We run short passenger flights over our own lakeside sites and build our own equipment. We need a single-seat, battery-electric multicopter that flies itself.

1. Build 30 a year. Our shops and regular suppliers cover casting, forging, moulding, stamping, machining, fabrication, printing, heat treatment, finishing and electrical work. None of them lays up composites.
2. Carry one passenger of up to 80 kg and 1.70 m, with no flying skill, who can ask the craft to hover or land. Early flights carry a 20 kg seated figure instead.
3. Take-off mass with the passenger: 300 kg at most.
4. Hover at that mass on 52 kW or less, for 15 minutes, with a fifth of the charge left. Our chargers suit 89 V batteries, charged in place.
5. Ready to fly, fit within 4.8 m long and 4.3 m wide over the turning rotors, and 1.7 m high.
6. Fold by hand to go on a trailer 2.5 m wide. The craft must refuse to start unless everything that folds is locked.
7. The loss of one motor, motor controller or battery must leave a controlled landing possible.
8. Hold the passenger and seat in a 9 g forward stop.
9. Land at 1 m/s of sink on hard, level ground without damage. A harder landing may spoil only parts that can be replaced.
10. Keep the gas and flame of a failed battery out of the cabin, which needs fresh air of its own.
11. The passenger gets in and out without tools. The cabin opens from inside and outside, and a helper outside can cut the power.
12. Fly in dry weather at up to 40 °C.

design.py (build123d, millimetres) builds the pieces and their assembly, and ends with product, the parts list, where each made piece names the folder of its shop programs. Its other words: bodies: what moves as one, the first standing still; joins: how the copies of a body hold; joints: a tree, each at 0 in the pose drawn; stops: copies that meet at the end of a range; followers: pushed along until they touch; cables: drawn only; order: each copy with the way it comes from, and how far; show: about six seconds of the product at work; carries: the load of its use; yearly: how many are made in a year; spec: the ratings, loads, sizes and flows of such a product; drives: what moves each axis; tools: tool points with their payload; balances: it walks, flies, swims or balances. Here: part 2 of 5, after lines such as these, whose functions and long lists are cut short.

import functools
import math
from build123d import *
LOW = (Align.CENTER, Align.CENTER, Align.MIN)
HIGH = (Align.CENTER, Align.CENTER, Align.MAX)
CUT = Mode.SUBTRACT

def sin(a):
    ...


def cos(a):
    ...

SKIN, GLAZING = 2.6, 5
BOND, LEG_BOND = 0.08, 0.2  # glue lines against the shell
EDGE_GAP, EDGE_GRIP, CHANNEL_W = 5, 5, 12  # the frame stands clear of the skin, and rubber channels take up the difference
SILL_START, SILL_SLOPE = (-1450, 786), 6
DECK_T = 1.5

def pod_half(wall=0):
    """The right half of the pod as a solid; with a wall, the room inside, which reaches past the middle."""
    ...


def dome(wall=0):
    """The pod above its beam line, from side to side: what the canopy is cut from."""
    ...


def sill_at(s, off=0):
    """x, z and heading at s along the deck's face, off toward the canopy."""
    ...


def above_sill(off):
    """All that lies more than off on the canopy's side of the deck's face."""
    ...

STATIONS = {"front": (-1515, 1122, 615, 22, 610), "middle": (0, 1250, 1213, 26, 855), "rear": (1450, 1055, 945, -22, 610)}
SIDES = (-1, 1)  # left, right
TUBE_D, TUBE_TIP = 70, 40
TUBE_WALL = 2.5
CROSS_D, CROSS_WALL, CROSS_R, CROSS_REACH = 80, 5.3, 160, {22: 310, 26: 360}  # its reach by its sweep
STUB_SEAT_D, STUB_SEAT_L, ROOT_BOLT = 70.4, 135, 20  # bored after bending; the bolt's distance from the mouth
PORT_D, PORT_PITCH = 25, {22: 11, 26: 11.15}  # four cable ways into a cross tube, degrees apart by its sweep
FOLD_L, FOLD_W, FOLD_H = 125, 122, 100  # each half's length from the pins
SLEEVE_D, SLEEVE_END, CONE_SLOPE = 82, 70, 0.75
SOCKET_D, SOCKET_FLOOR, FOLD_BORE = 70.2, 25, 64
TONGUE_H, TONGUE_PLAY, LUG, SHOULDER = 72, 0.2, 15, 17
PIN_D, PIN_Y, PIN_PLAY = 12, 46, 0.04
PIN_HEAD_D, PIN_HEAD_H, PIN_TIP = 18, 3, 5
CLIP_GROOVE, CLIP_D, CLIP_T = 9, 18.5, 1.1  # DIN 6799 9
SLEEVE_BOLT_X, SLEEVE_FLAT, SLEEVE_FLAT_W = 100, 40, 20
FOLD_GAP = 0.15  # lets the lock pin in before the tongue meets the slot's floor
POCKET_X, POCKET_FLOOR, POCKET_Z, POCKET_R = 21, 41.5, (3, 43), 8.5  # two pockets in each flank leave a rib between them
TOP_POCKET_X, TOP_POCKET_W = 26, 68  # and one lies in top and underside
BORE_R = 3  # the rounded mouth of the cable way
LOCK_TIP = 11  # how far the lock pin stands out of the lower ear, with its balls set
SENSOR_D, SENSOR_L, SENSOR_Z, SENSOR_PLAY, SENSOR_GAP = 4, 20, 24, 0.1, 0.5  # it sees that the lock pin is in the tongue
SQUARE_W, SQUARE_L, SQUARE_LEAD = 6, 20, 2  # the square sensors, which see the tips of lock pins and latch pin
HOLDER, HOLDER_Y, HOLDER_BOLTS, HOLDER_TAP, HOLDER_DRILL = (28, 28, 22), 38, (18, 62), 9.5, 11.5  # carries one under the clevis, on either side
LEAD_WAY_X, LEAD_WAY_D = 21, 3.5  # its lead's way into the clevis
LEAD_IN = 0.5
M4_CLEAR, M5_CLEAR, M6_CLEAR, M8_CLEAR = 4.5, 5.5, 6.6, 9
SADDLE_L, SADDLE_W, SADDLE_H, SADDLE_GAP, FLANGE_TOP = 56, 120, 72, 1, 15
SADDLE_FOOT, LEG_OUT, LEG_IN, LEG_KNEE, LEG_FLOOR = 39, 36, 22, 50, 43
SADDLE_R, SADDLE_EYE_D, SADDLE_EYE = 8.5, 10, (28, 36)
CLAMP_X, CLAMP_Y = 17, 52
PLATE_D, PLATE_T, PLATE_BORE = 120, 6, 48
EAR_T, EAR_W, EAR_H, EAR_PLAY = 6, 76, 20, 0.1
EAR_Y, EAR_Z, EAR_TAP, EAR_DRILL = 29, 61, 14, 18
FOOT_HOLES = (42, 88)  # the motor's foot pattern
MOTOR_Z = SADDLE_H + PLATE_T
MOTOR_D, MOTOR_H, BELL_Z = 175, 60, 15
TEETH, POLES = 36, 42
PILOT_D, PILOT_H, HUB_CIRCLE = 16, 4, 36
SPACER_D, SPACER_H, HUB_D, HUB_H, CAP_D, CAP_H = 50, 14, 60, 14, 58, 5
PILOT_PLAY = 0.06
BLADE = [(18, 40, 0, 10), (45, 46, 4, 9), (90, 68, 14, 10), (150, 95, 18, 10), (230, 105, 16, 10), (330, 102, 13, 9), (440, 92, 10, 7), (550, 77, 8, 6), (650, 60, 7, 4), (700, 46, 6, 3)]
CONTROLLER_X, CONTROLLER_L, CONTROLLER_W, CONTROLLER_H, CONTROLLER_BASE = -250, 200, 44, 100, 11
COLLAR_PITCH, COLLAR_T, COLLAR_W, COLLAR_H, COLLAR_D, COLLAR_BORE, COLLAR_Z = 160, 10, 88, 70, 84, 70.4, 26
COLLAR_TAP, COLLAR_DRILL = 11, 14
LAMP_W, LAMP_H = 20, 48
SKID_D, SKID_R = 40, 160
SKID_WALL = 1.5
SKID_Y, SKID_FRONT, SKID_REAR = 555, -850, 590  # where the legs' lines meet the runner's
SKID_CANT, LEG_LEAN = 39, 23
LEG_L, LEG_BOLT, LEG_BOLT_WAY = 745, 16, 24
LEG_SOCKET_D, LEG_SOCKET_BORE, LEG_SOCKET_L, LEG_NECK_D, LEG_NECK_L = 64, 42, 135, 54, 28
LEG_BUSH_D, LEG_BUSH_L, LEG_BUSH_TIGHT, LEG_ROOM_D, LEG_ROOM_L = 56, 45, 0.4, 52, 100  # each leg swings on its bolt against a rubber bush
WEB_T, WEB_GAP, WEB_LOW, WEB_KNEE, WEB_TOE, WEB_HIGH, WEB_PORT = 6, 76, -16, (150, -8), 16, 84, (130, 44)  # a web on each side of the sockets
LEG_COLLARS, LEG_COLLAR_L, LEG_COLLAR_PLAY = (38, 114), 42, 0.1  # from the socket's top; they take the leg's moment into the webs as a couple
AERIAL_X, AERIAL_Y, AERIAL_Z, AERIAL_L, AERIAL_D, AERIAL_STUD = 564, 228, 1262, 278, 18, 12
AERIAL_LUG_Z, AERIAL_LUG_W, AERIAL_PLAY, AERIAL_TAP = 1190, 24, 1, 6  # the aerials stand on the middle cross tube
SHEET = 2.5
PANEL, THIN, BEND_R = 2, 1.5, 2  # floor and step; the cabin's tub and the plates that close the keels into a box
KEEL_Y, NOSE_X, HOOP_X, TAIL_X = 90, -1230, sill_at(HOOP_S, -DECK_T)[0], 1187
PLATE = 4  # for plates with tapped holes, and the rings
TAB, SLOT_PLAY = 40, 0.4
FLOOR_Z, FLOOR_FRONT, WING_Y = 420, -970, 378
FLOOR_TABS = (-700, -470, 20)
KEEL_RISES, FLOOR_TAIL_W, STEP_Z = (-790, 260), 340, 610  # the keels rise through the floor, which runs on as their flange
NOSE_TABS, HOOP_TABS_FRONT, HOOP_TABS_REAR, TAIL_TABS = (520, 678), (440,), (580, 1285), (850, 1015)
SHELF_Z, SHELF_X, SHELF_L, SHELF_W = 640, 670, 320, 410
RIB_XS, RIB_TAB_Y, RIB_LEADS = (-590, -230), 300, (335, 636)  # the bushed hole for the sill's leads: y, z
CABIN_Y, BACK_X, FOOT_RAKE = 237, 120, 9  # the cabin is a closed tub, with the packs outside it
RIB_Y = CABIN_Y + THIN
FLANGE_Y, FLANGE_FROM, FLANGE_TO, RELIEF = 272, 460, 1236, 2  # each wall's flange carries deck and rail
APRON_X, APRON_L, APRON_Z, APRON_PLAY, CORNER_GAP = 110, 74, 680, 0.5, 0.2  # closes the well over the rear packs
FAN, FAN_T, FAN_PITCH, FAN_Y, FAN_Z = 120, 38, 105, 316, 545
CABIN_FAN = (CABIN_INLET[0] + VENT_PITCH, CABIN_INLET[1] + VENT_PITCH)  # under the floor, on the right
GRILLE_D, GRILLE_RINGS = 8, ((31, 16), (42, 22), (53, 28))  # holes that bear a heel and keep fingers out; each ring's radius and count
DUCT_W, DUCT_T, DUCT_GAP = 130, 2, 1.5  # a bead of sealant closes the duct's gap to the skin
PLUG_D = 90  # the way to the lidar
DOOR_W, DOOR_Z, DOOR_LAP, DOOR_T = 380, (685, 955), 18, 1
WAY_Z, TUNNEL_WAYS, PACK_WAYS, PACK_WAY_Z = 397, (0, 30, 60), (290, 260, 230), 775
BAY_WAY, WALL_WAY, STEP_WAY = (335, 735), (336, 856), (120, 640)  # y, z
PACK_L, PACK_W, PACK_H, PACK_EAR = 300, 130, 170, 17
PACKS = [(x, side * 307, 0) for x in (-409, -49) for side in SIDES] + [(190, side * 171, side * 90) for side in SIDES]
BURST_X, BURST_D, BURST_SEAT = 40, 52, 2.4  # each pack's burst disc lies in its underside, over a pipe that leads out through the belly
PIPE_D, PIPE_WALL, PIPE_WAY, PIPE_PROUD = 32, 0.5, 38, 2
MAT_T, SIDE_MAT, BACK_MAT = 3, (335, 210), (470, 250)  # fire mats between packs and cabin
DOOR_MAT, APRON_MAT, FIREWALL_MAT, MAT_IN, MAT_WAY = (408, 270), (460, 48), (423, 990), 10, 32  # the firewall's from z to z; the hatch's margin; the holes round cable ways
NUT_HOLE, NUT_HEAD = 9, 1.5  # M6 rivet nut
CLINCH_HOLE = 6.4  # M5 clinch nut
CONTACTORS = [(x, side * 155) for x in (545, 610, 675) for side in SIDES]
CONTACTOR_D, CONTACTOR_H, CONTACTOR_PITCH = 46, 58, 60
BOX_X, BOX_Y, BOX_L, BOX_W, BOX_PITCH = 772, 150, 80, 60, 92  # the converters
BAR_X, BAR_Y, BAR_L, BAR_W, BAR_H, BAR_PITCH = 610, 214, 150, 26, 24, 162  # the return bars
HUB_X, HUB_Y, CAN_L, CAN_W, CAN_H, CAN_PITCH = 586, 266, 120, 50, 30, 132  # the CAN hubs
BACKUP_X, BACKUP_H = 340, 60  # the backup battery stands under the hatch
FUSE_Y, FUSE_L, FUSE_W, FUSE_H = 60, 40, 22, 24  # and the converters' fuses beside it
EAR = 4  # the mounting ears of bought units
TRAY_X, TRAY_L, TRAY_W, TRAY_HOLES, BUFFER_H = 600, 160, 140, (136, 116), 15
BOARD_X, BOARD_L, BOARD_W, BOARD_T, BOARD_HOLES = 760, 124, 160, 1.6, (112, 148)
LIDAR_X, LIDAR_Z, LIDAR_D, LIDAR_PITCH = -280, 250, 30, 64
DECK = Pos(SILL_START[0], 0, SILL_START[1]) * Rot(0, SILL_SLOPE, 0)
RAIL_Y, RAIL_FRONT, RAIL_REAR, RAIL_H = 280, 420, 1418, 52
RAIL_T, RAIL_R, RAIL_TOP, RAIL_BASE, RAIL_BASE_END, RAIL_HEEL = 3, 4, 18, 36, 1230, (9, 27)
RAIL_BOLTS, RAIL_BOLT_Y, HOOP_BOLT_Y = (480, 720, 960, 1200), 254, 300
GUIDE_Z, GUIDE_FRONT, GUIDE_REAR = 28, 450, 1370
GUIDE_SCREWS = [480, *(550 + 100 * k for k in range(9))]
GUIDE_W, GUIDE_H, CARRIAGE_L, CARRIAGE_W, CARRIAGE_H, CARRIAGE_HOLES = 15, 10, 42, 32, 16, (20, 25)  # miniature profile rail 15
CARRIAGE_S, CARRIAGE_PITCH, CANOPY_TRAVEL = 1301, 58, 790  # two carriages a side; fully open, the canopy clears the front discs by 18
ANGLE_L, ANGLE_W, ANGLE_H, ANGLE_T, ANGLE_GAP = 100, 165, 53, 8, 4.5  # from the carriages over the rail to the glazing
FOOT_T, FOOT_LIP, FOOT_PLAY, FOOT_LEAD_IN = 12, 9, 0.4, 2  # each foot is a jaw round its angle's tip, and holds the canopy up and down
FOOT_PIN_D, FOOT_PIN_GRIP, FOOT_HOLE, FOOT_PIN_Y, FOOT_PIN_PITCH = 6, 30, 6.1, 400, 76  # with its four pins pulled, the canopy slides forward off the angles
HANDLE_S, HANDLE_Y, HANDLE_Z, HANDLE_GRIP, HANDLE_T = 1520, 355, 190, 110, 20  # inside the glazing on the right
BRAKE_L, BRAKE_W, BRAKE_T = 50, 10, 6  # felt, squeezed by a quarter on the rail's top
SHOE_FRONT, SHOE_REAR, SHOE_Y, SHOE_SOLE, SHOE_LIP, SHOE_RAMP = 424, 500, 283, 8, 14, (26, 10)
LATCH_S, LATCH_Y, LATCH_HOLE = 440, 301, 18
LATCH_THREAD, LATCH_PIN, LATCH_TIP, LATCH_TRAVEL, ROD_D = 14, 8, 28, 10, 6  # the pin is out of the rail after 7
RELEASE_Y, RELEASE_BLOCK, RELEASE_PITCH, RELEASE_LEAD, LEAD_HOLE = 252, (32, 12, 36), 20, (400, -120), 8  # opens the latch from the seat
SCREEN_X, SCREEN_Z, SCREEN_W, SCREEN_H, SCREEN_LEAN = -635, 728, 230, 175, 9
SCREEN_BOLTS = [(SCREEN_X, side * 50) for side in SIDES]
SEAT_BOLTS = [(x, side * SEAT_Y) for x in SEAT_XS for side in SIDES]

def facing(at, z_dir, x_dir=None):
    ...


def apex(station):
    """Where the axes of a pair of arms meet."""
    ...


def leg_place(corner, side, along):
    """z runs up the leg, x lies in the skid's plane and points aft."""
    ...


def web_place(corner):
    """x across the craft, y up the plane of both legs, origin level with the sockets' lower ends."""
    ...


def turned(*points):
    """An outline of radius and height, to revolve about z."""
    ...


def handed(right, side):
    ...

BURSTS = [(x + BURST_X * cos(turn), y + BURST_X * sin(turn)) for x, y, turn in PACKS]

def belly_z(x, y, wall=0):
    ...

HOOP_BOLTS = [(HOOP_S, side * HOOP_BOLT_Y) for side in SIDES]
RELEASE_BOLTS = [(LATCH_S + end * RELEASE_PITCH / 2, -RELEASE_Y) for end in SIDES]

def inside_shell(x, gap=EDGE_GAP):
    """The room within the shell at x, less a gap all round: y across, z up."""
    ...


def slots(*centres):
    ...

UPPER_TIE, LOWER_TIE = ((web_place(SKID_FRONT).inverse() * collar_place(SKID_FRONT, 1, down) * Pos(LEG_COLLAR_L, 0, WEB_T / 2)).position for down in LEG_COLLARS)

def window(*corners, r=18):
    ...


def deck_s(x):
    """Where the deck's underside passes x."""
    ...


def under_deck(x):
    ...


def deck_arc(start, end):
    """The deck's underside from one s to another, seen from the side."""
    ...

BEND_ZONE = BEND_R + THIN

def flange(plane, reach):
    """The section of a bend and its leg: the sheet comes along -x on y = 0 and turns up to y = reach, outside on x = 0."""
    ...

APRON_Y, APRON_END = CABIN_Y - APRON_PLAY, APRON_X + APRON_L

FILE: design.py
APRON_FOOT = APRON_Z + BEND_ZONE + 1  # above this its sides lap the rear flange's ends


def apron_side():
    """The flat part of its side, seen from the side."""
    first, last = (deck_s(x) for x in (APRON_X, APRON_END))
    with BuildSketch() as outline:
        with BuildLine():
            add(deck_arc(first, last))
            Polyline(sill_at(first, -DECK_T)[:2], (APRON_X, APRON_FOOT), (APRON_END, APRON_FOOT), sill_at(last, -DECK_T)[:2])
        make_face()
    return outline.sketch


def make_well_apron():
    """A tray under the rear of the deck's opening; its closed corners are welded gas-tight, and it lifts out with the deck."""
    with BuildPart() as apron:
        with Locations((APRON_X, 0, APRON_Z)):
            Box(APRON_L - BEND_ZONE, APRON_Y - BEND_ZONE, THIN, align=Align.MIN)
        extrude(flange(Plane((APRON_X, APRON_Y, APRON_Z), (0, -1, 0), (-1, 0, 0)), APRON_FOOT - APRON_Z), APRON_L - BEND_ZONE, dir=(1, 0, 0))
        extrude(flange(Plane((APRON_END, 0, APRON_Z), (-1, 0, 0), (0, 1, 0)), APRON_FOOT - APRON_Z), APRON_Y - BEND_ZONE, dir=(0, 1, 0))
        with Locations((APRON_END - THIN, 0, APRON_FOOT)):
            Box(THIN, APRON_Y - THIN - CORNER_GAP, under_deck(APRON_END - THIN) - APRON_FOOT, align=Align.MIN)
        with BuildSketch(Plane.XZ.offset(-APRON_Y)):
            add(apron_side())
        extrude(amount=THIN)
        mirror(about=Plane.XZ)
    return apron.part


def edge_channel(x, cut_at, low, high, right_only=False):
    """Sits on the edge of the sheet at x from one height to another, and is bonded to the skin."""
    ends = [(SHEET + end * CHANNEL_W) / 2 for end in SIDES]
    with BuildPart() as channel:
        loft([Pos(0, 0, z) * inside_shell(x + (SHEET / 2 if right_only else z), BOND) for z in ends])
        extrude(inside_shell(cut_at, EDGE_GAP + EDGE_GRIP), CHANNEL_W, both=True, mode=CUT)
        extrude(inside_shell(cut_at), SHEET, dir=(0, 0, 1), mode=CUT)
        with Locations((0 if right_only else -500, low, -20)):
            Box(1000, high - low, 40, align=Align.MIN, mode=Mode.INTERSECT)
    return channel.part


HOOP_NOTCH_Y, HOOP_NOTCH_R = 285, 50  # clears the middle cross tube


def make_nose_channel():
    return edge_channel(NOSE_X, NOSE_X, 0, under_deck(NOSE_X + CHANNEL_W))


def make_hoop_channel():
    with BuildPart() as channel:
        add(edge_channel(HOOP_X, HOOP_X + SHEET, 0, STATIONS["middle"][2] - HOOP_NOTCH_R))
        with Locations(across(HOOP_X).inverse()):
            add(above_sill(-DECK_T - 0.5), mode=CUT)
    return channel.part


def make_crown_channel():
    return edge_channel(HOOP_X, HOOP_X + SHEET, STATIONS["middle"][2] + HOOP_NOTCH_R, 1500)


def make_tail_channel():
    return edge_channel(TAIL_X, TAIL_X + SHEET, 0, 1500)


def make_front_rib_channel():
    return edge_channel(RIB_XS[0], RIB_XS[0], FLOOR_Z + 15, under_deck(RIB_XS[0] + CHANNEL_W), True)


def make_rear_rib_channel():
    return edge_channel(RIB_XS[1], RIB_XS[1], FLOOR_Z + 15, under_deck(RIB_XS[1] + CHANNEL_W), True)


def make_nose_bulkhead():
    with BuildPart() as bulkhead:
        with BuildSketch():
            add(inside_shell(NOSE_X))
            with Locations((0, under_deck(NOSE_X + SHEET))):
                Rectangle(1000, 1000, align=(Align.CENTER, Align.MIN), mode=CUT)
            add(slots(*NOSE_TABS), mode=CUT)
            add(window((-62, 480), (62, 480), (62, 720), (-62, 720)), mode=CUT)
            with Locations(*[(side * 156, z) for side in SIDES for z in (580, 670)]):
                Circle(38, mode=CUT)
        extrude(amount=SHEET)
    return bulkhead.part


HOOP_WAYS = [(0, WAY_Z), *((side * y, z) for side in SIDES for y, z in (*((y, WAY_Z) for y in TUNNEL_WAYS[1:]), *((y, PACK_WAY_Z) for y in PACK_WAYS), BAY_WAY, WALL_WAY, STEP_WAY))]
DOOR_BOLTS = [(k * (DOOR_W / 2 - DOOR_LAP), z + end * DOOR_LAP / 2) for z, end in zip(DOOR_Z, SIDES) for k in (-1, 0, 1)]


def make_hoop():
    """The seat bulkhead, which is also rollover hoop and firewall; the cabin's air passes through its top."""
    with BuildPart() as hoop:
        with BuildSketch():
            add(inside_shell(HOOP_X + SHEET))
            add(slots(*HOOP_TABS_FRONT, *HOOP_TABS_REAR), mode=CUT)
            with Locations((0, sum(DOOR_Z) / 2)):
                RectangleRounded(DOOR_W, DOOR_Z[1] - DOOR_Z[0], 30, mode=CUT)
            add(window((-255, 1080), (255, 1080), (185, 1235), (-185, 1235), r=30), mode=CUT)
            with Locations(*HOOP_WAYS):
                Circle(PORT_D / 2, mode=CUT)
            with Locations(*[(side * HOOP_NOTCH_Y, STATIONS["middle"][2]) for side in SIDES]):
                Circle(HOOP_NOTCH_R, mode=CUT)
            with Locations(*[(y, sill_at(s)[1]) for s, y in HOOP_BOLTS], *DOOR_BOLTS):
                Circle(CLINCH_HOLE / 2, mode=CUT)
        extrude(amount=SHEET)
    return hoop.part


def make_firewall_door():
    with BuildPart() as door:
        with BuildSketch():
            with Locations((0, sum(DOOR_Z) / 2)):
                RectangleRounded(DOOR_W + 2 * DOOR_LAP, DOOR_Z[1] - DOOR_Z[0] + 2 * DOOR_LAP, 15)
            with Locations(*DOOR_BOLTS):
                Circle(M5_CLEAR / 2, mode=CUT)
        extrude(amount=DOOR_T)
    return door.part


def make_firewall_mat():
    """Lies on the hoop's front above the floor, round the keels' box, the door and the cable ways."""
    low, high = FIREWALL_MAT
    with BuildPart() as mat:
        with BuildSketch():
            add(inside_shell(HOOP_X + SHEET, EDGE_GAP + EDGE_GRIP + 2))
            with Locations((0, (low + high) / 2)):
                Rectangle(1000, high - low, mode=Mode.INTERSECT)
            with Locations((0, FLOOR_Z)):
                Rectangle(2 * KEEL_Y + 10, 2 * (STEP_Z + 3 - FLOOR_Z), mode=CUT)
            with Locations((0, sum(DOOR_Z) / 2)):
                Rectangle(DOOR_W + 2 * DOOR_LAP + 4, DOOR_Z[1] - DOOR_Z[0] + 2 * DOOR_LAP + 4, mode=CUT)
            with Locations(*HOOP_WAYS):
                Circle(MAT_WAY / 2, mode=CUT)
        extrude(amount=MAT_T)
    return mat.part


def make_tail_bulkhead():
    with BuildPart() as bulkhead:
        with BuildSketch():
            add(inside_shell(TAIL_X + SHEET))
            add(slots(*TAIL_TABS), mode=CUT)
            add(window((-60, 800), (60, 800), (60, 1050), (-60, 1050)), mode=CUT)
        extrude(amount=SHEET)
    return bulkhead.part


def pack_place(x, y, turn):
    return Pos(x, y, FLOOR_Z) * Rot(0, 0, turn)


PACK_BOLTS = [pack_place(*pack) * Pos(end * (PACK_L + PACK_EAR) / 2, 0, 0) for pack in PACKS for end in SIDES]
FLOOR_NUTS = [*PACK_BOLTS, *(Pos(x, y, FLOOR_Z) for x, y in SCREEN_BOLTS)]


def make_floor():
    """The cabin's floor, with a wing on each side for the packs."""
    right = [(FLOOR_FRONT, RIB_Y + 4), (RIB_XS[0] - 70, RIB_Y + 4), (RIB_XS[0] - 20, WING_Y), (BACK_X + 5, WING_Y), (205, 348), (KEEL_RISES[1], 322), (KEEL_RISES[1], FLOOR_TAIL_W / 2), (HOOP_X, FLOOR_TAIL_W / 2)]
    with BuildPart() as floor:
        with BuildSketch():
            Polygon(*((x, -y) for x, y in right), *reversed(right), align=None)
            for x, end in zip(KEEL_RISES, SIDES):
                with Locations(*[(x + end * (100 - SLOT_PLAY), side * KEEL_Y) for side in SIDES]):
                    Rectangle(200, SHEET + SLOT_PLAY, mode=CUT)
            with Locations((KEEL_RISES[0] - 10, 0)):
                Rectangle(200, 2 * KEEL_Y, align=(Align.MAX, Align.CENTER), mode=CUT)
            with Locations(*[(x, side * KEEL_Y) for x in FLOOR_TABS for side in SIDES]):
                Rectangle(TAB + SLOT_PLAY, SHEET + SLOT_PLAY, mode=CUT)
            with Locations(*[(x + SHEET / 2, side * RIB_TAB_Y) for x in RIB_XS for side in SIDES]):
                Rectangle(SHEET + SLOT_PLAY, TAB / 2 + SLOT_PLAY, mode=CUT)
            with Locations(*[(nut.position.X, nut.position.Y) for nut in FLOOR_NUTS]):
                Circle(NUT_HOLE / 2, mode=CUT)
            with Locations(*SEAT_BOLTS):
                Circle(M8_CLEAR / 2, mode=CUT)
            with Locations(*BURSTS):
                Circle(PIPE_WAY / 2, mode=CUT)
            for first, last in ((35 - PACK_L / 2, BURST_X - BURST_D / 2 - 4), (BURST_X + BURST_D / 2 + 4, PACK_L / 2 - 25)):
                with Locations(*[(x + (first + last) / 2, y) for x, y, _ in PACKS[:4]]):
                    RectangleRounded(last - first, PACK_W - 40, 20, mode=CUT)
            with Locations(CABIN_FAN):
                for radius, count in GRILLE_RINGS:
                    with PolarLocations(radius, count):
                        Circle(GRILLE_D / 2, mode=CUT)
                with GridLocations(FAN_PITCH, FAN_PITCH, 2, 2):
                    Circle(M4_CLEAR / 2, mode=CUT)
            with Locations((LIDAR_X, 0)):
                Circle(PLUG_D / 2, mode=CUT)
            with Locations((SCREEN_X, 0)):
                Circle(8, mode=CUT)
            with Locations((350, 0)):
                RectangleRounded(130, 110, 30, mode=CUT)
            with Locations(*[(x, math.copysign(270, y)) for x, y, _ in PACKS[4:]]):
                RectangleRounded(PACK_W - 40, 56, 20, mode=CUT)
        extrude(amount=PANEL)
    return floor.part


DUCT_Z = FLOOR_Z - PANEL - FAN_T


def make_cabin_duct():
    """Hangs under the cabin's fan, and gives it outside air from holes of its own in the belly."""
    with BuildPart() as duct:
        with BuildSketch(Plane.XY.offset(DUCT_Z)):
            with Locations(CABIN_FAN):
                RectangleRounded(DUCT_W, DUCT_W, 10)
        extrude(amount=-200)
        offset(amount=-DUCT_T, openings=duct.faces().sort_by(Axis.Z)[0])
        with Locations((*CABIN_FAN, DUCT_Z)):
            Hole(FAN / 2 - 2, DUCT_T)
            with GridLocations(FAN_PITCH, FAN_PITCH, 2, 2):
                Hole(M4_CLEAR / 2, DUCT_T)
        add(pod_half(SKIN + DUCT_GAP), mode=Mode.INTERSECT)
    return duct.part


def pipe_end(k):
    """Where pack k's pipe leaves the belly: its length, the belly's slope there, and the bearing toward which that rises."""
    x, y = BURSTS[k]
    along, out = (belly_z(x + dx, abs(y) + dy) - belly_z(x, y) for dx, dy in ((1, 0), (0, 1)))
    return round(FLOOR_Z - belly_z(x, y)) + PIPE_PROUD, round(math.degrees(math.atan(math.hypot(along, out)))), math.degrees(math.atan2(math.copysign(out, y), along))


def vent_pipe(k):
    length, slope, _ = pipe_end(k)
    with BuildPart() as pipe:
        Cylinder(PIPE_D / 2, length + PIPE_D, align=HIGH)
        Hole(PIPE_D / 2 - PIPE_WALL)
        split(bisect_by=Plane((0, 0, -length), z_dir=(-sin(slope), 0, cos(slope))))
    return pipe.part


def make_front_vent_pipe():
    return vent_pipe(0)


def make_middle_vent_pipe():
    return vent_pipe(2)


def make_rear_vent_pipe():
    return vent_pipe(4)


def side_rib(x):
    """Stands over a floor beam, stiffens the cabin wall and carries the sill."""
    top = under_deck(x + SHEET)
    with BuildSketch() as rib:
        add(inside_shell(x))
        with Locations((RIB_Y, FLOOR_Z)):
            Rectangle(400, top - FLOOR_Z, align=(Align.MIN, Align.MIN), mode=Mode.INTERSECT)
        with Locations((RIB_TAB_Y, FLOOR_Z - PANEL / 2)):
            Rectangle(TAB / 2, PANEL)
        with Locations((RIB_Y, top)):
            Rectangle(2 * (FLANGE_Y + 1 - RIB_Y), 2 * THIN / cos(SILL_SLOPE), mode=CUT)
            Circle(BEND_ZONE + 2, mode=CUT)
    return rib.sketch


def make_front_rib():
    with BuildPart() as rib:
        with BuildSketch():
            add(side_rib(RIB_XS[0]))
            with Locations((FAN_Y, FAN_Z)):
                Circle(FAN / 2 - 2, mode=CUT)
                with GridLocations(FAN_PITCH, FAN_PITCH, 2, 2):
                    Circle(M4_CLEAR / 2, mode=CUT)
            with Locations(RIB_LEADS):
                Circle(PORT_D / 2, mode=CUT)
        extrude(amount=SHEET)
    return rib.part


def make_rear_rib():
    top = under_deck(RIB_XS[1]) - 22
    with BuildPart() as rib:
        with BuildSketch():
            add(side_rib(RIB_XS[1]))
            add(window((RIB_Y + 14, FLOOR_Z + 30), (400, FLOOR_Z + 30), (405, top), (RIB_Y + 14, top)), mode=CUT)
        extrude(amount=SHEET)
    return rib.part


def corners(size, x=0, y=0):
    return [(x + i * size[0] / 2, y + j * size[1] / 2) for i in SIDES for j in SIDES]


CONTACTOR_BOLTS = [(x, y + end * CONTACTOR_PITCH / 2) for x, y in CONTACTORS for end in SIDES]
UNIT_BOLTS = [*CONTACTOR_BOLTS, *((x + end * pitch / 2, side * y) for side in SIDES for end in SIDES
                                  for x, y, pitch in ((BOX_X, BOX_Y, BOX_PITCH), (BAR_X, BAR_Y, BAR_PITCH), (HUB_X, HUB_Y, CAN_PITCH)))]
SHELF_TAPS = [*UNIT_BOLTS, *corners(TRAY_HOLES, TRAY_X)]


def make_shelf():
    with BuildPart() as shelf:
        with BuildSketch():
            with Locations((SHELF_X, 0)):
                RectangleRounded(SHELF_L, SHELF_W, 15)
            with Locations((SHELF_X - SHELF_L / 2, 0)):
                for end, half in ((BAR_X + BAR_PITCH / 2 + 12, BAR_Y + BAR_W / 2), (HUB_X + CAN_PITCH / 2 + 10, HUB_Y + 12)):
                    RectangleRounded(end - SHELF_X + SHELF_L / 2, 2 * half, 8, align=(Align.MIN, Align.CENTER))
            with Locations((BOARD_X, 0)):
                RectangleRounded(100, 120, 15, mode=CUT)
            with Locations((TRAY_X, 0)):
                RectangleRounded(112, 130, 20, mode=CUT)
            with Locations(*CONTACTORS):
                Circle(CONTACTOR_D / 2 - 4, mode=CUT)
            with Locations(*[(BOX_X, side * BOX_Y) for side in SIDES]):
                RectangleRounded(BOX_L - 14, BOX_W - 10, 10, mode=CUT)
            with Locations(*[(HUB_X, side * (BAR_Y + HUB_Y + 10) / 2) for side in SIDES]):
                RectangleRounded(CAN_L - 10, 36, 10, mode=CUT)
            with Locations(*SHELF_TAPS):
                Circle(2, mode=CUT)  # M4
            with Locations(*corners(BOARD_HOLES, BOARD_X)):
                Circle(1.5, mode=CUT)  # M3
        extrude(amount=PLATE)
    return shelf.part


def make_avionics_tray():
    with BuildPart() as tray:
        with BuildSketch():
            RectangleRounded(TRAY_L, TRAY_W, 12)
            with Locations(*corners(TRAY_HOLES)):
                Circle(M4_CLEAR / 2, mode=CUT)
        extrude(amount=SHEET)
    return tray.part


def make_lidar_plate():
    with BuildPart() as plate:
        with BuildSketch():
            RectangleRounded(60, 2 * KEEL_Y - SHEET, 2)
            Circle(LIDAR_D / 2 + 1, mode=CUT)
            with Locations(*[(0, end * LIDAR_PITCH / 2) for end in SIDES]):
                Circle(2, mode=CUT)  # M4
        extrude(amount=PLATE)
    return plate.part


def make_leg_web():
    low, high = (leg_place(SKID_FRONT, 1, t).position for t in (LEG_L - LEG_SOCKET_L, LEG_L))
    reach = lambda up: low.Y + (high.Y - low.Y) * up / math.hypot(high.X - low.X, high.Z - low.Z) + WEB_T  # just past the socket's axis
    right = [(KEEL_Y + 30, WEB_LOW), WEB_KNEE, (reach(WEB_TOE), WEB_TOE), (reach(WEB_HIGH), WEB_HIGH)]
    bolt = (web_place(SKID_FRONT).inverse() * leg_place(SKID_FRONT, 1, LEG_L - LEG_BOLT) * Pos(WEB_GAP / 2 + WEB_T, 0, 0)).position
    with BuildPart() as web:
        with BuildSketch():
            Polygon(*right, *((-x, y) for x, y in reversed(right)), align=None)
            with Locations((0, (WEB_LOW + WEB_HIGH) / 2)):
                SlotOverall(*WEB_PORT, mode=CUT)
            with Locations(*[(side * bolt.X, bolt.Y) for side in SIDES]):
                Circle(LEG_BOLT_WAY / 2, mode=CUT)
        extrude(amount=WEB_T)
    return web.part


def make_leg_collar():
    """Welded round the socket, to both webs, between which it reaches inboard along x, and at its end to a tie."""
    with BuildPart() as collar:
        with BuildSketch():
            Circle(WEB_GAP / 2)
            Rectangle(LEG_COLLAR_L, WEB_GAP, align=(Align.MIN, Align.CENTER))
            Circle((LEG_SOCKET_D + LEG_COLLAR_PLAY) / 2, mode=CUT)
        extrude(amount=WEB_T / 2, both=True)
    return collar.part


def leg_tie(end):
    with BuildPart() as tie:
        with BuildSketch():
            Rectangle(2 * end.X, WEB_GAP)
        extrude(amount=WEB_T / 2, both=True)
    return tie.part


def make_upper_leg_tie():
    return leg_tie(UPPER_TIE)


def make_lower_leg_tie():
    return leg_tie(LOWER_TIE)


def make_leg_socket():
    r, mouth = LEG_SOCKET_D / 2, -LEG_SOCKET_L
    with BuildPart() as socket:
        add(turned((LEG_SOCKET_BORE / 2, 0), (LEG_SOCKET_BORE / 2, mouth + LEG_ROOM_L + (LEG_ROOM_D - LEG_SOCKET_BORE) / 2), (LEG_ROOM_D / 2, mouth + LEG_ROOM_L), (LEG_ROOM_D / 2, mouth + LEG_BUSH_L),
                   (LEG_BUSH_D / 2, mouth + LEG_BUSH_L), (LEG_BUSH_D / 2, mouth + 1), (LEG_BUSH_D / 2 + 1, mouth), (r, mouth),
                   (r, LEG_NECK_D / 2 - r - LEG_NECK_L), (LEG_NECK_D / 2, -LEG_NECK_L), (LEG_NECK_D / 2, 0)))
        revolve(axis=Axis.Z)
        with Locations((0, 0, -LEG_BOLT)):
            Cylinder(M8_CLEAR / 2, 2 * LEG_SOCKET_D, rotation=(0, 90, 0), mode=CUT)
    return socket.part


def make_leg_bush():
    with BuildPart() as bush:
        Cylinder((LEG_BUSH_D + LEG_BUSH_TIGHT) / 2, LEG_BUSH_L, align=LOW)
        Hole(SKID_D / 2 - LEG_BUSH_TIGHT)
        chamfer(bush.edges().filter_by(GeomType.CIRCLE), 1)
    return bush.part


def port_angles(swept):
    return [(k - 1.5) * PORT_PITCH[swept] for k in range(4)]


def port_place(swept, angle):
    """On a cross tube's axis, z out through a cable way."""
    return facing((CROSS_R * (cos(angle) - 1 / cos(swept)), CROSS_R * sin(angle), 0), (cos(angle), sin(angle), 0))


def cross_mouths(swept):
    """At a cross tube's ends, z out along the arms."""
    return [facing(out * CROSS_REACH[swept], out, (0, 0, 1)) for out in (Vector(-sin(swept), side * cos(swept), 0) for side in SIDES)]


def cross_tube(swept):
    """Carries a pair of arms through the pod; the origin is their apex and they sweep toward -x."""
    ends = [tuple(mouth.position)[:2] for mouth in cross_mouths(swept)]
    with BuildPart() as tube:
        with BuildLine() as path:
            FilletPolyline(ends[0], (0, 0), ends[1], radius=CROSS_R)
        with BuildSketch(Plane(origin=ends[0], z_dir=(sin(swept), cos(swept), 0))):
            Circle(CROSS_D / 2)
            Circle(CROSS_D / 2 - CROSS_WALL, mode=CUT)
        sweep(path=path.wire())
        with Locations(*[port_place(swept, angle) for angle in port_angles(swept)]):
            Cylinder(PORT_D / 2, CROSS_D, align=LOW, mode=CUT)
        with Locations(*cross_mouths(swept)):
            CounterSinkHole(STUB_SEAT_D / 2, STUB_SEAT_D / 2 + LEAD_IN, STUB_SEAT_L, 90)
            with Locations((0, 0, -ROOT_BOLT)):
                Cylinder(M6_CLEAR / 2, 2 * CROSS_D, rotation=(0, 90, 0), mode=CUT)
    return tube.part


def make_end_cross_tube():
    return cross_tube(STATIONS["front"][3])


def make_middle_cross_tube():
    return cross_tube(STATIONS["middle"][3])


def make_aerial_lug():
    """The aerial screws in at the origin; the far edge is welded to the cross tube."""
    swept, at = STATIONS["middle"][3], apex("middle")
    reach = (AERIAL_X - at.X) * cos(swept) + AERIAL_Y * sin(swept) - math.sqrt((CROSS_D / 2) ** 2 - (at.Z - AERIAL_LUG_Z) ** 2)
    with BuildPart() as lug:
        with BuildSketch():
            Circle(AERIAL_LUG_W / 2)
            Rectangle(reach, AERIAL_LUG_W, align=(Align.MAX, Align.CENTER))
            Circle(AERIAL_TAP / 2, mode=CUT)  # M6
        extrude(amount=WEB_T)
    return lug.part


def make_skid():
    leg, run = Vector(-sin(LEG_LEAN), cos(LEG_LEAN)), Vector(SKID_REAR - SKID_FRONT, 0)
    with BuildPart() as skid:
        with BuildLine() as path:
            FilletPolyline(leg * LEG_L, (0, 0), run, run + leg * LEG_L, radius=SKID_R)
        with BuildSketch(Plane(origin=leg * LEG_L, z_dir=leg)):
            Circle(SKID_D / 2)
            Circle(SKID_D / 2 - SKID_WALL, mode=CUT)
        sweep(path=path.wire())
        with Locations(*[facing(corner + leg * (LEG_L - LEG_BOLT), (cos(LEG_LEAN), sin(LEG_LEAN), 0)) for corner in (Vector(), run)]):
            Cylinder(M8_CLEAR / 2, 2 * SKID_D, mode=CUT)
    return skid.part


# ================================================================ arms
def carbon_tube(length, far_bolt):
    """From the floor of a fold's socket along +x, with a cross hole near each end."""
    with BuildPart() as tube:
        with BuildSketch(Plane.YZ):
            Circle(TUBE_D / 2)
            Circle(TUBE_D / 2 - TUBE_WALL, mode=CUT)
        extrude(amount=length)
        with Locations((SLEEVE_BOLT_X - SOCKET_FLOOR, 0, 0), (length - far_bolt, 0, 0)):
            Cylinder(M6_CLEAR / 2, 2 * TUBE_D, mode=CUT)
    return tube.part


def arm_length(station):
    return STATIONS[station][4] - SOCKET_FLOOR + TUBE_TIP


def root_reach(station):
    """From the motors' axis to the cross tube's mouth."""
    _, y, _, swept, _ = STATIONS[station]
    return y / cos(swept) - CROSS_REACH[abs(swept)]


def stub_length(station):
    return root_reach(station) + STUB_SEAT_L - STATIONS[station][4] - SOCKET_FLOOR


def arm_stub(station):
    """It stops on the seat's shoulder, and the root bolt clocks and keeps it."""
    return carbon_tube(stub_length(station), STUB_SEAT_L - ROOT_BOLT)


def make_arm_stub():
    return arm_stub("front")


def make_middle_arm_stub():
    return arm_stub("middle")


def make_rear_arm_stub():
    return arm_stub("rear")


def make_short_arm_tube():
    return carbon_tube(arm_length("front"), TUBE_TIP)


def make_long_arm_tube():
    return carbon_tube(arm_length("middle"), TUBE_TIP)


def fold_half():
    """What clevis and tongue share: the sleeve runs along +x, the hinge pin stands at +y."""
    big = math.hypot(FOLD_W, FOLD_H) / 2 + 1
    with BuildPart() as half:
        with BuildSketch():
            Polygon((-LUG, FOLD_BORE / 2), (SOCKET_FLOOR, FOLD_BORE / 2), (SOCKET_FLOOR, SOCKET_D / 2), (FOLD_L - 1, SOCKET_D / 2), (FOLD_L, SOCKET_D / 2 + 1),
                    (FOLD_L, SLEEVE_D / 2 - 1), (FOLD_L - 1, SLEEVE_D / 2), (SLEEVE_END, SLEEVE_D / 2), (SLEEVE_END - (big - SLEEVE_D / 2) / CONE_SLOPE, big), (-LUG, big), align=None)
        revolve(axis=Axis.X)
        with BuildSketch() as plan:
            with Locations((-LUG, 0)):
                Rectangle(LUG + FOLD_L, FOLD_W, align=(Align.MIN, Align.CENTER))
            fillet(plan.vertices().group_by(Axis.X)[0], LUG)
            with Locations((0, PIN_Y), (0, -PIN_Y)):
                Circle(PIN_D / 2, mode=CUT)
        extrude(amount=FOLD_H / 2, both=True, mode=Mode.INTERSECT)
        with Locations((SLEEVE_BOLT_X, 0, 0)):
            Cylinder(M6_CLEAR / 2, 2 * SLEEVE_D, mode=CUT)
        with Locations(*[facing((SLEEVE_BOLT_X, 0, side * SLEEVE_FLAT), (0, 0, side), (1, 0, 0)) for side in SIDES]):
            Box(SLEEVE_FLAT_W, SLEEVE_D, 5, align=LOW, mode=CUT)  # seats for head and nut
        with BuildSketch(Plane.XZ.offset(POCKET_FLOOR), Plane.XZ.offset(-FOLD_W)):
            with Locations(*[(POCKET_X, side * sum(POCKET_Z) / 2) for side in SIDES]):
                RectangleRounded(SLEEVE_END, POCKET_Z[1] - POCKET_Z[0], POCKET_R, align=(Align.MIN, Align.CENTER))
        extrude(amount=FOLD_W - POCKET_FLOOR, mode=CUT)
        with BuildSketch(Plane.XY.offset(POCKET_FLOOR), Plane.XY.offset(-FOLD_H)):
            with Locations((TOP_POCKET_X, 0)):
                RectangleRounded(SLEEVE_END, TOP_POCKET_W, POCKET_R, align=(Align.MIN, Align.CENTER))
        extrude(amount=FOLD_H - POCKET_FLOOR, mode=CUT)
    return half.part


def bore_mouth(part):
    return part.edges().filter_by(GeomType.CIRCLE).filter_by(lambda edge: abs(edge.radius - FOLD_BORE / 2) < 0.01).sort_by(Axis.X)[0]

def make_fold_clevis():
    """The slot's floor stops the tongue at both ends of the swing."""
    with BuildPart() as clevis:
        add(fold_half())
        Box(2 * (LUG + FOLD_GAP), 2 * FOLD_W, TONGUE_H, mode=CUT)
        fillet(bore_mouth(clevis), BORE_R)
        with Locations(*[facing((x, y, -FOLD_H / 2), (0, 0, -1)) for x, y in corners(HOLDER_BOLTS)]):
            Hole(2, HOLDER_TAP)  # M4
            Hole(1.65, HOLDER_DRILL)
        with Locations(facing((LEAD_WAY_X, 0, -FOLD_H / 2), (0, 0, -1))):
            Hole(LEAD_WAY_D / 2, FOLD_H / 2)
    return clevis.part


TIP_SENSOR = Pos(0, -PIN_Y, -LOCK_TIP - SENSOR_GAP) * Rot(0, 0, 90)


def make_sensor_holder():
    """Hangs under the clevis's lower ear, and reaches under the tip of the lock pin at -y."""
    with BuildPart() as holder:
        with Locations((0, -HOLDER_Y)):
            Box(*HOLDER, align=HIGH)
            Box(HOLDER[0], HOLDER[1], LOCK_TIP + SENSOR_GAP + 1, align=(Align.CENTER, Align.MAX, Align.MAX), mode=CUT)
        with Locations((0, -PIN_Y - (SQUARE_W + SENSOR_PLAY) / 2, -LOCK_TIP - SENSOR_GAP - SQUARE_W - BOND / 2)):
            Box(SQUARE_W + SENSOR_PLAY, HOLDER[1], SQUARE_W + SENSOR_PLAY, align=(Align.CENTER, Align.MIN, Align.MIN), mode=CUT)
        with Locations(*corners(HOLDER_BOLTS)[::2]):
            Hole(M4_CLEAR / 2)
    return holder.part


def make_fold_tongue():
    with BuildPart() as tongue:
        add(fold_half())
        with Locations(*[(0, 0, side * (TONGUE_H - TONGUE_PLAY + FOLD_H) / 2) for side in SIDES]):
            Box(2 * SHOULDER, 2 * FOLD_W, FOLD_H, mode=CUT)
        fillet(bore_mouth(tongue), BORE_R)
        with Locations(facing((0, -FOLD_W / 2, SENSOR_Z), (0, -1, 0))):
            Hole((SENSOR_D + SENSOR_PLAY) / 2, FOLD_W / 2)
    return tongue.part


def make_hinge_pin():
    r, groove, tip = (PIN_D - PIN_PLAY) / 2, -FOLD_H - 0.1, -FOLD_H - PIN_TIP
    with BuildPart() as pin:
        add(turned((0, PIN_HEAD_H), (PIN_HEAD_D / 2 - LEAD_IN, PIN_HEAD_H), (PIN_HEAD_D / 2, PIN_HEAD_H - LEAD_IN), (PIN_HEAD_D / 2, 0), (r, 0), (r, groove), (CLIP_GROOVE / 2, groove),
                   (CLIP_GROOVE / 2, groove - CLIP_T - 0.1), (r, groove - CLIP_T - 0.1), (r, tip + 1), (r - 1, tip), (0, tip)))
        revolve(axis=Axis.Z)
    return pin.part


def saddle_outline():
    """Seen along the tube: y across, z toward the motor."""
    right = [(SADDLE_W / 2, SADDLE_GAP), (SADDLE_W / 2, FLANGE_TOP), (SADDLE_FOOT, FLANGE_TOP), (LEG_OUT, LEG_KNEE), (LEG_OUT, SADDLE_H), (LEG_IN, SADDLE_H), (LEG_IN, LEG_FLOOR)]
    with BuildSketch() as outline:
        Polygon(*right, *((-y, z) for y, z in reversed(right)), align=None)
        fillet([v for v in outline.vertices() if v.Y in (LEG_FLOOR, LEG_KNEE) or (v.Y == FLANGE_TOP and abs(v.X) < SADDLE_W / 2)], SADDLE_R)
        Circle(TUBE_D / 2, mode=CUT)
    return outline.sketch


def make_saddle():
    """Two of these, one turned over, clamp the tube: each has plain holes on +y and tapped ones on -y."""
    with BuildPart() as saddle:
        with BuildSketch(Plane.YZ):
            add(saddle_outline())
            with Locations(*[(side * SADDLE_EYE[0], SADDLE_EYE[1]) for side in SIDES]):
                Circle(SADDLE_EYE_D / 2, mode=CUT)
        extrude(amount=SADDLE_L / 2, both=True)
        for y, d in ((CLAMP_Y, M6_CLEAR), (-CLAMP_Y, 6)):
            with Locations(*[(end * CLAMP_X, y, FLANGE_TOP) for end in SIDES]):
                Hole(d / 2, FLANGE_TOP)
        with Locations((0, 0, LEG_FLOOR)):
            Hole(M6_CLEAR / 2, LEG_FLOOR)  # a bolt through saddles and tube keeps the motors upright
        with Locations(*[facing((end * SADDLE_L / 2, side * EAR_Y, EAR_Z), (end, 0, 0)) for end in SIDES for side in SIDES]):
            Hole(3, EAR_TAP)  # M6
            Hole(2.5, EAR_DRILL)
    return saddle.part


EAR_X = SADDLE_L / 2 + EAR_PLAY


def make_motor_plate():
    """The motor stands on z = 0; the ears hang over the saddle's ends."""
    with BuildPart() as plate:
        with BuildSketch():
            Circle(PLATE_D / 2)
            Circle(PLATE_BORE / 2, mode=CUT)
            with Locations(*corners(FOOT_HOLES)):
                Circle(M6_CLEAR / 2, mode=CUT)
        extrude(amount=-PLATE_T)
        with BuildSketch(Plane.XY.offset(-PLATE_T)):
            with Locations(*[(end * (EAR_X + EAR_T / 2), 0) for end in SIDES]):
                RectangleRounded(EAR_T, EAR_W, 2)
        extrude(amount=-EAR_H)
        with Locations(*[(0, side * EAR_Y, EAR_Z - MOTOR_Z) for side in SIDES]):
            Cylinder(M6_CLEAR / 2, PLATE_D, rotation=(0, 90, 0), mode=CUT)
    return plate.part


def make_controller_collar():
    with BuildPart() as collar:
        with BuildSketch():
            Circle(COLLAR_D / 2)
            RectangleRounded(COLLAR_W, COLLAR_H, 3)
            Circle(COLLAR_BORE / 2, mode=CUT)
        extrude(amount=COLLAR_T / 2, both=True)
        with Locations(*[facing((side * COLLAR_W / 2, side * COLLAR_Z, 0), (side, 0, 0)) for side in SIDES]):
            Hole(2.5, COLLAR_TAP)  # M5
            Hole(2.1, COLLAR_DRILL)
    return collar.part


def hub_holes():
    return [(HUB_CIRCLE / 2 * cos(a), HUB_CIRCLE / 2 * sin(a)) for a in (45, 135, 225, 315)]


def make_rotor_spacer():
    """Sits on the bell's pilot, and centres rotor and cap on its own spigot."""
    r, top = (PILOT_D - PILOT_PLAY) / 2, SPACER_H + HUB_H + CAP_H - 1
    with BuildPart() as spacer:
        add(turned((PILOT_D / 2 + LEAD_IN, 0), (SPACER_D / 2 - LEAD_IN, 0), (SPACER_D / 2, LEAD_IN), (SPACER_D / 2, SPACER_H), (r, SPACER_H), (r, top - LEAD_IN), (r - LEAD_IN, top),
                   (5, top), (5, PILOT_H + 1), (PILOT_D / 2, PILOT_H + 1), (PILOT_D / 2, LEAD_IN)))
        revolve(axis=Axis.Z)
        with Locations(*hub_holes()):
            Hole(M6_CLEAR / 2)
    return spacer.part


def make_rotor_cap():
    with BuildPart() as cap:
        add(turned((PILOT_D / 2, 0), (CAP_D / 2, 0), (CAP_D / 2, CAP_H - 2), (CAP_D / 2 - 2, CAP_H), (PILOT_D / 2, CAP_H)))
        revolve(axis=Axis.Z)
        with Locations(*hub_holes()):
            Hole(M6_CLEAR / 2)
    return cap.part


# ================================================================ canopy slide
def rail_section(plane):
    """The rail's bent section: y is measured from the web's outer face, and is negative toward the cockpit."""
    with BuildSketch(plane) as section:
        with BuildLine():
            FilletPolyline((-RAIL_BASE, 0), (0, 0), (0, RAIL_H), (-RAIL_TOP, RAIL_H), radius=RAIL_R + RAIL_T)
            FilletPolyline((-RAIL_BASE, RAIL_T), (-RAIL_T, RAIL_T), (-RAIL_T, RAIL_H - RAIL_T), (-RAIL_TOP, RAIL_H - RAIL_T), radius=RAIL_R)
            Line((-RAIL_BASE, 0), (-RAIL_BASE, RAIL_T))
            Line((-RAIL_TOP, RAIL_H), (-RAIL_TOP, RAIL_H - RAIL_T))
        make_face()
    return section.sketch


def rail_holes(side):
    return [*((s, M4_CLEAR) for s in GUIDE_SCREWS), *[(LATCH_S, LATCH_PIN + 1)] * (side < 0)]


def rail_feet(side):
    return [*((s, RAIL_BOLT_Y) for s in RAIL_BOLTS), *((s, -y) for s, y in RELEASE_BOLTS if side < 0)]


def canopy_rail(side):
    with BuildPart() as rail:
        extrude(rail_section(Plane.YZ.offset(RAIL_FRONT)), RAIL_REAR - RAIL_FRONT, dir=(1, 0, 0))
        with BuildSketch(Plane.XZ):
            Polygon((RAIL_BASE_END, 0), (RAIL_REAR, 0), (RAIL_REAR, RAIL_HEEL[1]), (RAIL_BASE_END, RAIL_HEEL[0]), align=None)
            for s, d in rail_holes(side):
                with Locations((s, GUIDE_Z)):
                    Circle(d / 2)
        extrude(amount=RAIL_BASE, mode=CUT)
        with Locations(*[(s, y - RAIL_Y, RAIL_T) for s, y in rail_feet(side)]):
            Hole(M5_CLEAR / 2, RAIL_T)
    return handed(rail.part, side)


def make_left_rail():
    return canopy_rail(-1)


def make_right_rail():
    return canopy_rail(1)


ANGLE_Y, ANGLE_Z = RAIL_Y - RAIL_T - CARRIAGE_H - ANGLE_T, RAIL_H + ANGLE_GAP + ANGLE_T
ANGLE_HOLES = [spot for end in SIDES for spot in corners(CARRIAGE_HOLES, end * CARRIAGE_PITCH / 2, ANGLE_Z - GUIDE_Z)]


def make_canopy_angle():
    """The long leg runs outward along y; the short one, along z, hangs beside the carriages."""
    with BuildPart() as angle:
        with BuildSketch(Plane.YZ):
            Polygon((0, 0), (ANGLE_W, 0), (ANGLE_W, ANGLE_T), (ANGLE_T, ANGLE_T), (ANGLE_T, ANGLE_H), (0, ANGLE_H), align=None)
        extrude(amount=ANGLE_L / 2, both=True)
        with Locations(*[facing((x, 0, z), (0, -1, 0)) for x, z in ANGLE_HOLES]):
            Hole(1.7, ANGLE_T)
        with Locations(*[(end * FOOT_PIN_PITCH / 2, FOOT_PIN_Y - ANGLE_Y) for end in SIDES]):
            Hole(FOOT_PIN_D / 2)
    return angle.part


def make_canopy_brake():
    with BuildPart() as pad:
        Box(BRAKE_L, BRAKE_W, BRAKE_T, align=LOW)
    return pad.part


@functools.cache
def canopy_foot():
    # Its shelf lies on the angle, its lip reaches under it, and two pins pass through all three; the glazing is bonded to it in place, seated on the seals
    slot = ANGLE_T + FOOT_PLAY
    with BuildPart() as foot:
        with Locations((CARRIAGE_S, FOOT_PIN_Y - 14, ANGLE_Z + FOOT_T)):
            Box(ANGLE_L + 30, 60, FOOT_T + slot + FOOT_LIP, align=(Align.CENTER, Align.MIN, Align.MAX))
        with Locations((CARRIAGE_S, FOOT_PIN_Y + 14, ANGLE_Z)):
            Box(ANGLE_L + 30, 40, 50, align=(Align.CENTER, Align.MIN, Align.MIN))
        with BuildSketch(Plane.YZ.offset(CARRIAGE_S)):
            with Locations((ANGLE_Y + ANGLE_W / 2, ANGLE_Z - slot / 2)):
                SlotCenterToCenter(ANGLE_W, slot)
        extrude(amount=ANGLE_L, both=True, mode=CUT)
        chamfer(foot.edges(Select.NEW).filter_by(Plane.YZ), FOOT_LEAD_IN)
        with Locations(*[(CARRIAGE_S + end * FOOT_PIN_PITCH / 2, FOOT_PIN_Y) for end in SIDES]):
            Hole(FOOT_HOLE / 2)
        with Locations(DECK.inverse()):
            add(dome(GLAZING + BOND), mode=Mode.INTERSECT)
    return foot.part


def make_canopy_handle():
    # Bonded inside the glazing by its two legs
    with BuildPart() as handle:
        with BuildSketch(Plane.YZ.offset(HANDLE_S)):
            with Locations((HANDLE_Y, HANDLE_Z)):
                RectangleRounded(200, HANDLE_GRIP + 2 * HANDLE_T, 10 + HANDLE_T, align=(Align.MIN, Align.CENTER))
            with Locations((HANDLE_Y + HANDLE_T, HANDLE_Z)):
                RectangleRounded(200, HANDLE_GRIP, 10, align=(Align.MIN, Align.CENTER), mode=CUT)
        extrude(amount=15, both=True)
        fillet(handle.faces().filter_by(Plane.YZ).edges(), 5)
        with Locations(DECK.inverse()):
            add(dome(GLAZING + BOND), mode=Mode.INTERSECT)
    return handle.part


@functools.cache
def canopy_shoe(latch):
    # Bonded inside the glazing; its lip rides up onto the rail as the canopy shuts, and lines the latch up
    sole, top = RAIL_H + 0.2, RAIL_H + SHOE_LIP
    with BuildPart() as shoe:
        with BuildSketch(Plane.XZ.offset(-SHOE_Y)):
            Polygon((SHOE_FRONT, SHOE_SOLE), (SHOE_REAR, SHOE_SOLE), (SHOE_REAR, top), (SHOE_FRONT + 22, top), (SHOE_FRONT, 40), align=None)
        extrude(amount=-60)
        with BuildSketch(Plane.XZ.offset(-SHOE_Y)):
            Polygon((SHOE_FRONT + 22, sole), (SHOE_REAR - SHOE_RAMP[0], sole), (SHOE_REAR, sole + SHOE_RAMP[1]), (SHOE_REAR, top), (SHOE_FRONT + 22, top), align=None)
        extrude(amount=SHOE_Y - RAIL_Y + RAIL_TOP - 2)
        if latch:
            with Locations(facing((LATCH_S, LATCH_Y, GUIDE_Z), (0, 1, 0))):
                Cylinder(LATCH_HOLE / 2, 60, mode=CUT)
        with Locations(DECK.inverse()):
            add(dome(GLAZING + BOND), mode=Mode.INTERSECT)
    return shoe.part


def make_left_canopy_shoe():
    return handed(canopy_shoe(True), -1)


def make_right_canopy_shoe():
    return canopy_shoe(False)


def make_left_canopy_foot():
    return handed(canopy_foot(), -1)


def make_right_canopy_foot():
    return canopy_foot()


LATCH = facing((LATCH_S, -LATCH_Y, GUIDE_Z), (0, -1, 0), (1, 0, 0))
RELEASE = facing((LATCH_S, RELEASE_BLOCK[1] / 2 - RELEASE_Y, GUIDE_Z), (0, 1, 0), (1, 0, 0))
BUSH_D, BUSH_L = LATCH_HOLE - 0.1, LATCH_Y - SHOE_Y


def make_latch_bush():
    """Bonded in glazing and shoe; takes the latch plunger's M14 x 1.5."""
    with BuildPart() as bush:
        Cylinder(BUSH_D / 2, BUSH_L, align=HIGH)
        chamfer(bush.edges().filter_by(GeomType.CIRCLE), LEAD_IN)
        Hole(LATCH_THREAD / 2)
    return bush.part


RELEASE_TAP, RELEASE_DRILL = 12, 15


def make_release_block():
    """Stands on the left rail's base, and holds the release head in line with the latch pin."""
    with BuildPart() as block:
        Box(*RELEASE_BLOCK, align=LOW)
        with Locations(facing((0, 0, GUIDE_Z - RAIL_T), (0, 1, 0))):
            Hole(5)  # M10 x 1
        with Locations(*[facing((end * RELEASE_PITCH / 2, 0, 0), (0, 0, -1)) for end in SIDES]):
            Hole(2.5, RELEASE_TAP)  # M5
            Hole(2.1, RELEASE_DRILL)
    return block.part


def make_interlock_board():
    with BuildPart() as board:
        with BuildSketch():
            Rectangle(BOARD_L, BOARD_W)
            with Locations(*corners(BOARD_HOLES)):
                Circle(1.6, mode=CUT)
        extrude(amount=BOARD_T)
    return board.part


# ================================================================ bought units
def make_motor_stator():
    """Foot, bearing tube and the toothed core."""
    with BuildPart() as stator:
        add(turned((19, 0), (58, 0), (66, 5), (66, 10), (29, 10), (29, 30), (50, 30), (50, 20), (57, 20), (57, 48), (50, 48), (50, 36), (29, 36), (29, 46),
                   (23.5, 46), (23.5, 34), (20, 34), (20, 18), (23.5, 18), (23.5, 6), (19, 6)))
        revolve(axis=Axis.Z)
        extrude(motor_teeth(), 28)
        with Locations(*corners(FOOT_HOLES)):
            Cylinder(3, 10, align=LOW, mode=CUT)  # M6
    return stator.part


def motor_teeth():
    with BuildSketch(Plane.XY.offset(20)) as teeth:
        with PolarLocations(67.5, TEETH):
            Rectangle(23, 6)
    return teeth.sketch


def make_motor_winding():
    with BuildPart() as winding:
        add(turned((57.5, 16), (76, 16), (76, 52), (57.5, 52)))
        revolve(axis=Axis.Z)
        extrude(motor_teeth(), 28, mode=CUT)
    return winding.part


def make_motor_bearing():
    with BuildPart() as bearing:
        add(turned((12.53, 0), (16, 0), (16, 0.5), (20, 0.5), (20, 0), (23.5, 0), (23.5, 12), (20, 12), (20, 11.5), (16, 11.5), (16, 12), (12.53, 12)))  # 6005
        revolve(axis=Axis.Z)
    return bearing.part


def make_motor_bell():
    """The vented bell with its magnets and hollow shaft."""
    r = MOTOR_D / 2
    with BuildPart() as bell:
        add(turned((6, 2), (15.5, 2), (15.5, 5.95), (12.5, 5.95), (12.5, 46.05), (15.5, 46.05), (15.5, 48), (28, 48), (32, 55), (r - 4, 55), (r - 4, BELL_Z), (r - 1, BELL_Z), (r, BELL_Z + 1),
                   (r, MOTOR_H - 4), (r - 4, MOTOR_H), (PILOT_D / 2 - PILOT_PLAY / 2, MOTOR_H), (PILOT_D / 2 - PILOT_PLAY / 2, MOTOR_H + PILOT_H), (6, MOTOR_H + PILOT_H)))
        revolve(axis=Axis.Z)
        with BuildSketch(Plane.XY.offset(20)):
            with PolarLocations(r - 5.5, POLES):
                Rectangle(4, 9.5)
        extrude(amount=28)
        with BuildSketch(Plane.XY.offset(MOTOR_H)):
            with PolarLocations(0, 8):
                add(window((40, -9), (74, -21), (74, 21), (40, 9), r=5))
        extrude(amount=-5, mode=CUT)
        with Locations(*[(x, y, MOTOR_H) for x, y in hub_holes()]):
            Hole(3, 12)  # M6
    return bell.part


def blade_section(r, chord, pitch, thick):
    shape = [(0.7, 0), (0.35, 0.33), (0, 0.6), (-0.2, 0.52), (-0.3, 0), (-0.2, -0.36), (0, -0.4), (0.35, -0.22), (0.7, -0.06)]
    points = [(r, -u * chord * cos(pitch) - v * thick * sin(pitch), -u * chord * sin(pitch) + v * thick * cos(pitch)) for u, v in ((u - 0.15, v) for u, v in shape)]
    return Face(Wire([Edge.make_spline(points, parameters=list(range(9))), Edge.make_line(points[-1], points[0])]))


@functools.cache
def make_anticlockwise_rotor():
    with BuildPart() as blade:
        loft([blade_section(*row) for row in BLADE])
    with BuildPart() as rotor:
        Cylinder(HUB_D / 2, HUB_H)
        with PolarLocations(0, 2):
            add(blade.part)
        Hole(PILOT_D / 2)
        with Locations(*hub_holes()):
            Hole(M6_CLEAR / 2)
    return rotor.part


def make_clockwise_rotor():
    return handed(make_anticlockwise_rotor(), -1)


def lamp_body():
    with BuildPart() as lens:
        with Locations((-CONTROLLER_L / 2 + LAMP_W / 2, CONTROLLER_W - 4, 0)):
            Box(LAMP_W, 16, LAMP_H)
        fillet(lens.edges().filter_by(Axis.Y), 7)
    return lens.part


def make_lamp():
    with BuildPart() as lamp:
        add(lamp_body())
        fillet(lamp.faces().sort_by(Axis.Y)[-1].edges(), 3)
    return lamp.part


CONTROLLER_BOLTS = [(end * COLLAR_PITCH / 2, end * COLLAR_Z) for end in SIDES]


def make_controller():
    """Its base lies on y = 0 against the collars; the leads leave at +x."""
    with BuildPart() as case:
        with BuildSketch(Plane.XZ) as side:
            Rectangle(CONTROLLER_L, CONTROLLER_H)
            chamfer(side.vertices(), 14)
        extrude(amount=-CONTROLLER_W)
        chamfer(case.faces().sort_by(Axis.Y)[-1].edges(), 4)
        with Locations((5, CONTROLLER_W, 0)):
            with Locations(*[(0, 0, 12 * k) for k in range(-2, 3)]):
                Box(110, 8, 5, mode=CUT)  # cooling fins
        add(lamp_body(), mode=CUT)
        with Locations(*[facing((x, CONTROLLER_W, z), (0, 1, 0)) for x, z in CONTROLLER_BOLTS]):
            CounterBoreHole(M5_CLEAR / 2, 4.6, CONTROLLER_W - CONTROLLER_BASE)
    return case.part


def make_lock_pin():
    # Its two locking balls sink under the button, and are left off
    with BuildPart() as pin:
        r = (PIN_D - PIN_PLAY) / 2
        add(turned((0, 17), (5, 17), (5, 14), (10, 14), (12, 12), (12, 8), (8.5, 5), (8.5, 0), (r, 0), (r, 2 - FOLD_H - LOCK_TIP), (r - 1.8, -FOLD_H - LOCK_TIP), (0, -FOLD_H - LOCK_TIP)))
        revolve(axis=Axis.Z)
    return pin.part


def make_clip():
    with BuildPart() as clip:
        with BuildSketch():
            Circle(CLIP_D / 2)
            Circle(CLIP_GROOVE / 2, mode=CUT)
            Rectangle(CLIP_D, 7.6, align=(Align.MIN, Align.CENTER), mode=CUT)
        extrude(amount=CLIP_T)
    return clip.part


def eared_box(length, width, height, pitch, hole, lift=0):
    """A bought case with a mounting ear at each end."""
    with BuildPart() as unit:
        with BuildSketch():
            RectangleRounded(length, width, min(width / 2 - 1, 8))
        extrude(amount=height)
        chamfer(unit.faces().sort_by(Axis.Z)[-1].edges(), 2)
        with BuildSketch(Plane.XY.offset(lift)):
            RectangleRounded(2 * pitch - length, width / 2, 4)
            with Locations(*[(end * pitch / 2, 0) for end in SIDES]):
                Circle(hole / 2, mode=CUT)
        extrude(amount=EAR)
    return unit.part


def make_battery_pack():
    with BuildPart() as pack:
        add(eared_box(PACK_L, PACK_W, PACK_H, PACK_L + PACK_EAR, M6_CLEAR, NUT_HEAD))
        with Locations((PACK_L / 2 - 45, 0, PACK_H)):
            Box(36, 44, 22, align=LOW)  # the keyed anti-spark socket
        with Locations((PACK_L / 2 - 85, 0, PACK_H)):
            Box(24, 30, 20, align=LOW)  # the socket for charge and data
        with Locations((-20, 0, PACK_H)):
            Box(130, 24, 16, align=LOW)  # handle
            Box(100, 24, 10, align=LOW, mode=CUT)
        with Locations(facing((BURST_X, 0, 0), (0, 0, -1))):
            CounterBoreHole(PIPE_D / 2 - 1, BURST_D / 2, BURST_SEAT, 8)  # the burst disc's well, and the seat that seals on the grommet
    return pack.part


def make_contactor():
    with BuildPart() as contactor:
        add(eared_box(CONTACTOR_D, CONTACTOR_D, 10, CONTACTOR_PITCH, M4_CLEAR))
        Cylinder(CONTACTOR_D / 2 - 2, CONTACTOR_H, align=LOW)
        with Locations(*[(side * 11, 0, CONTACTOR_H) for side in SIDES]):
            Cylinder(6, 10, align=LOW)  # booted terminals
    return contactor.part


def make_converter():
    return eared_box(BOX_L, BOX_W, 28, BOX_PITCH, M4_CLEAR)


def make_backup_battery():
    return eared_box(BOX_L, BOX_W, BACKUP_H, BOX_L + PACK_EAR, M6_CLEAR, NUT_HEAD)


def make_can_hub():
    return eared_box(CAN_L, CAN_W, CAN_H, CAN_PITCH, M4_CLEAR)


def make_converter_fuse():
    return eared_box(FUSE_L, FUSE_W, FUSE_H, FUSE_L + PACK_EAR, M6_CLEAR, NUT_HEAD)


def make_fan():
    # Frame, struts and hub; it blows out between its struts. The blades are left off
    with BuildPart() as fan:
        with BuildSketch():
            RectangleRounded(FAN, FAN, 6)
            Circle(FAN / 2 - 2, mode=CUT)
            Circle(24)
            with GridLocations(FAN_PITCH, FAN_PITCH, 2, 2):
                Circle(M4_CLEAR / 2, mode=CUT)
        extrude(amount=FAN_T)
        with PolarLocations(FAN / 3, 4):
            Box(FAN / 3 - 2, 4, 4, align=LOW)
    return fan.part


def make_floor_plug():
    with BuildPart() as plug:
        r = PLUG_D / 2
        add(turned((0, 2), (r + 5, 2), (r + 5, 0), (r, 0), (r, -PANEL), (r + 0.8, -PANEL), (r - 1, -PANEL - 4), (r - 4, -PANEL - 4), (r - 4, 0), (0, 0)))
        revolve(axis=Axis.Z)
    return plug.part
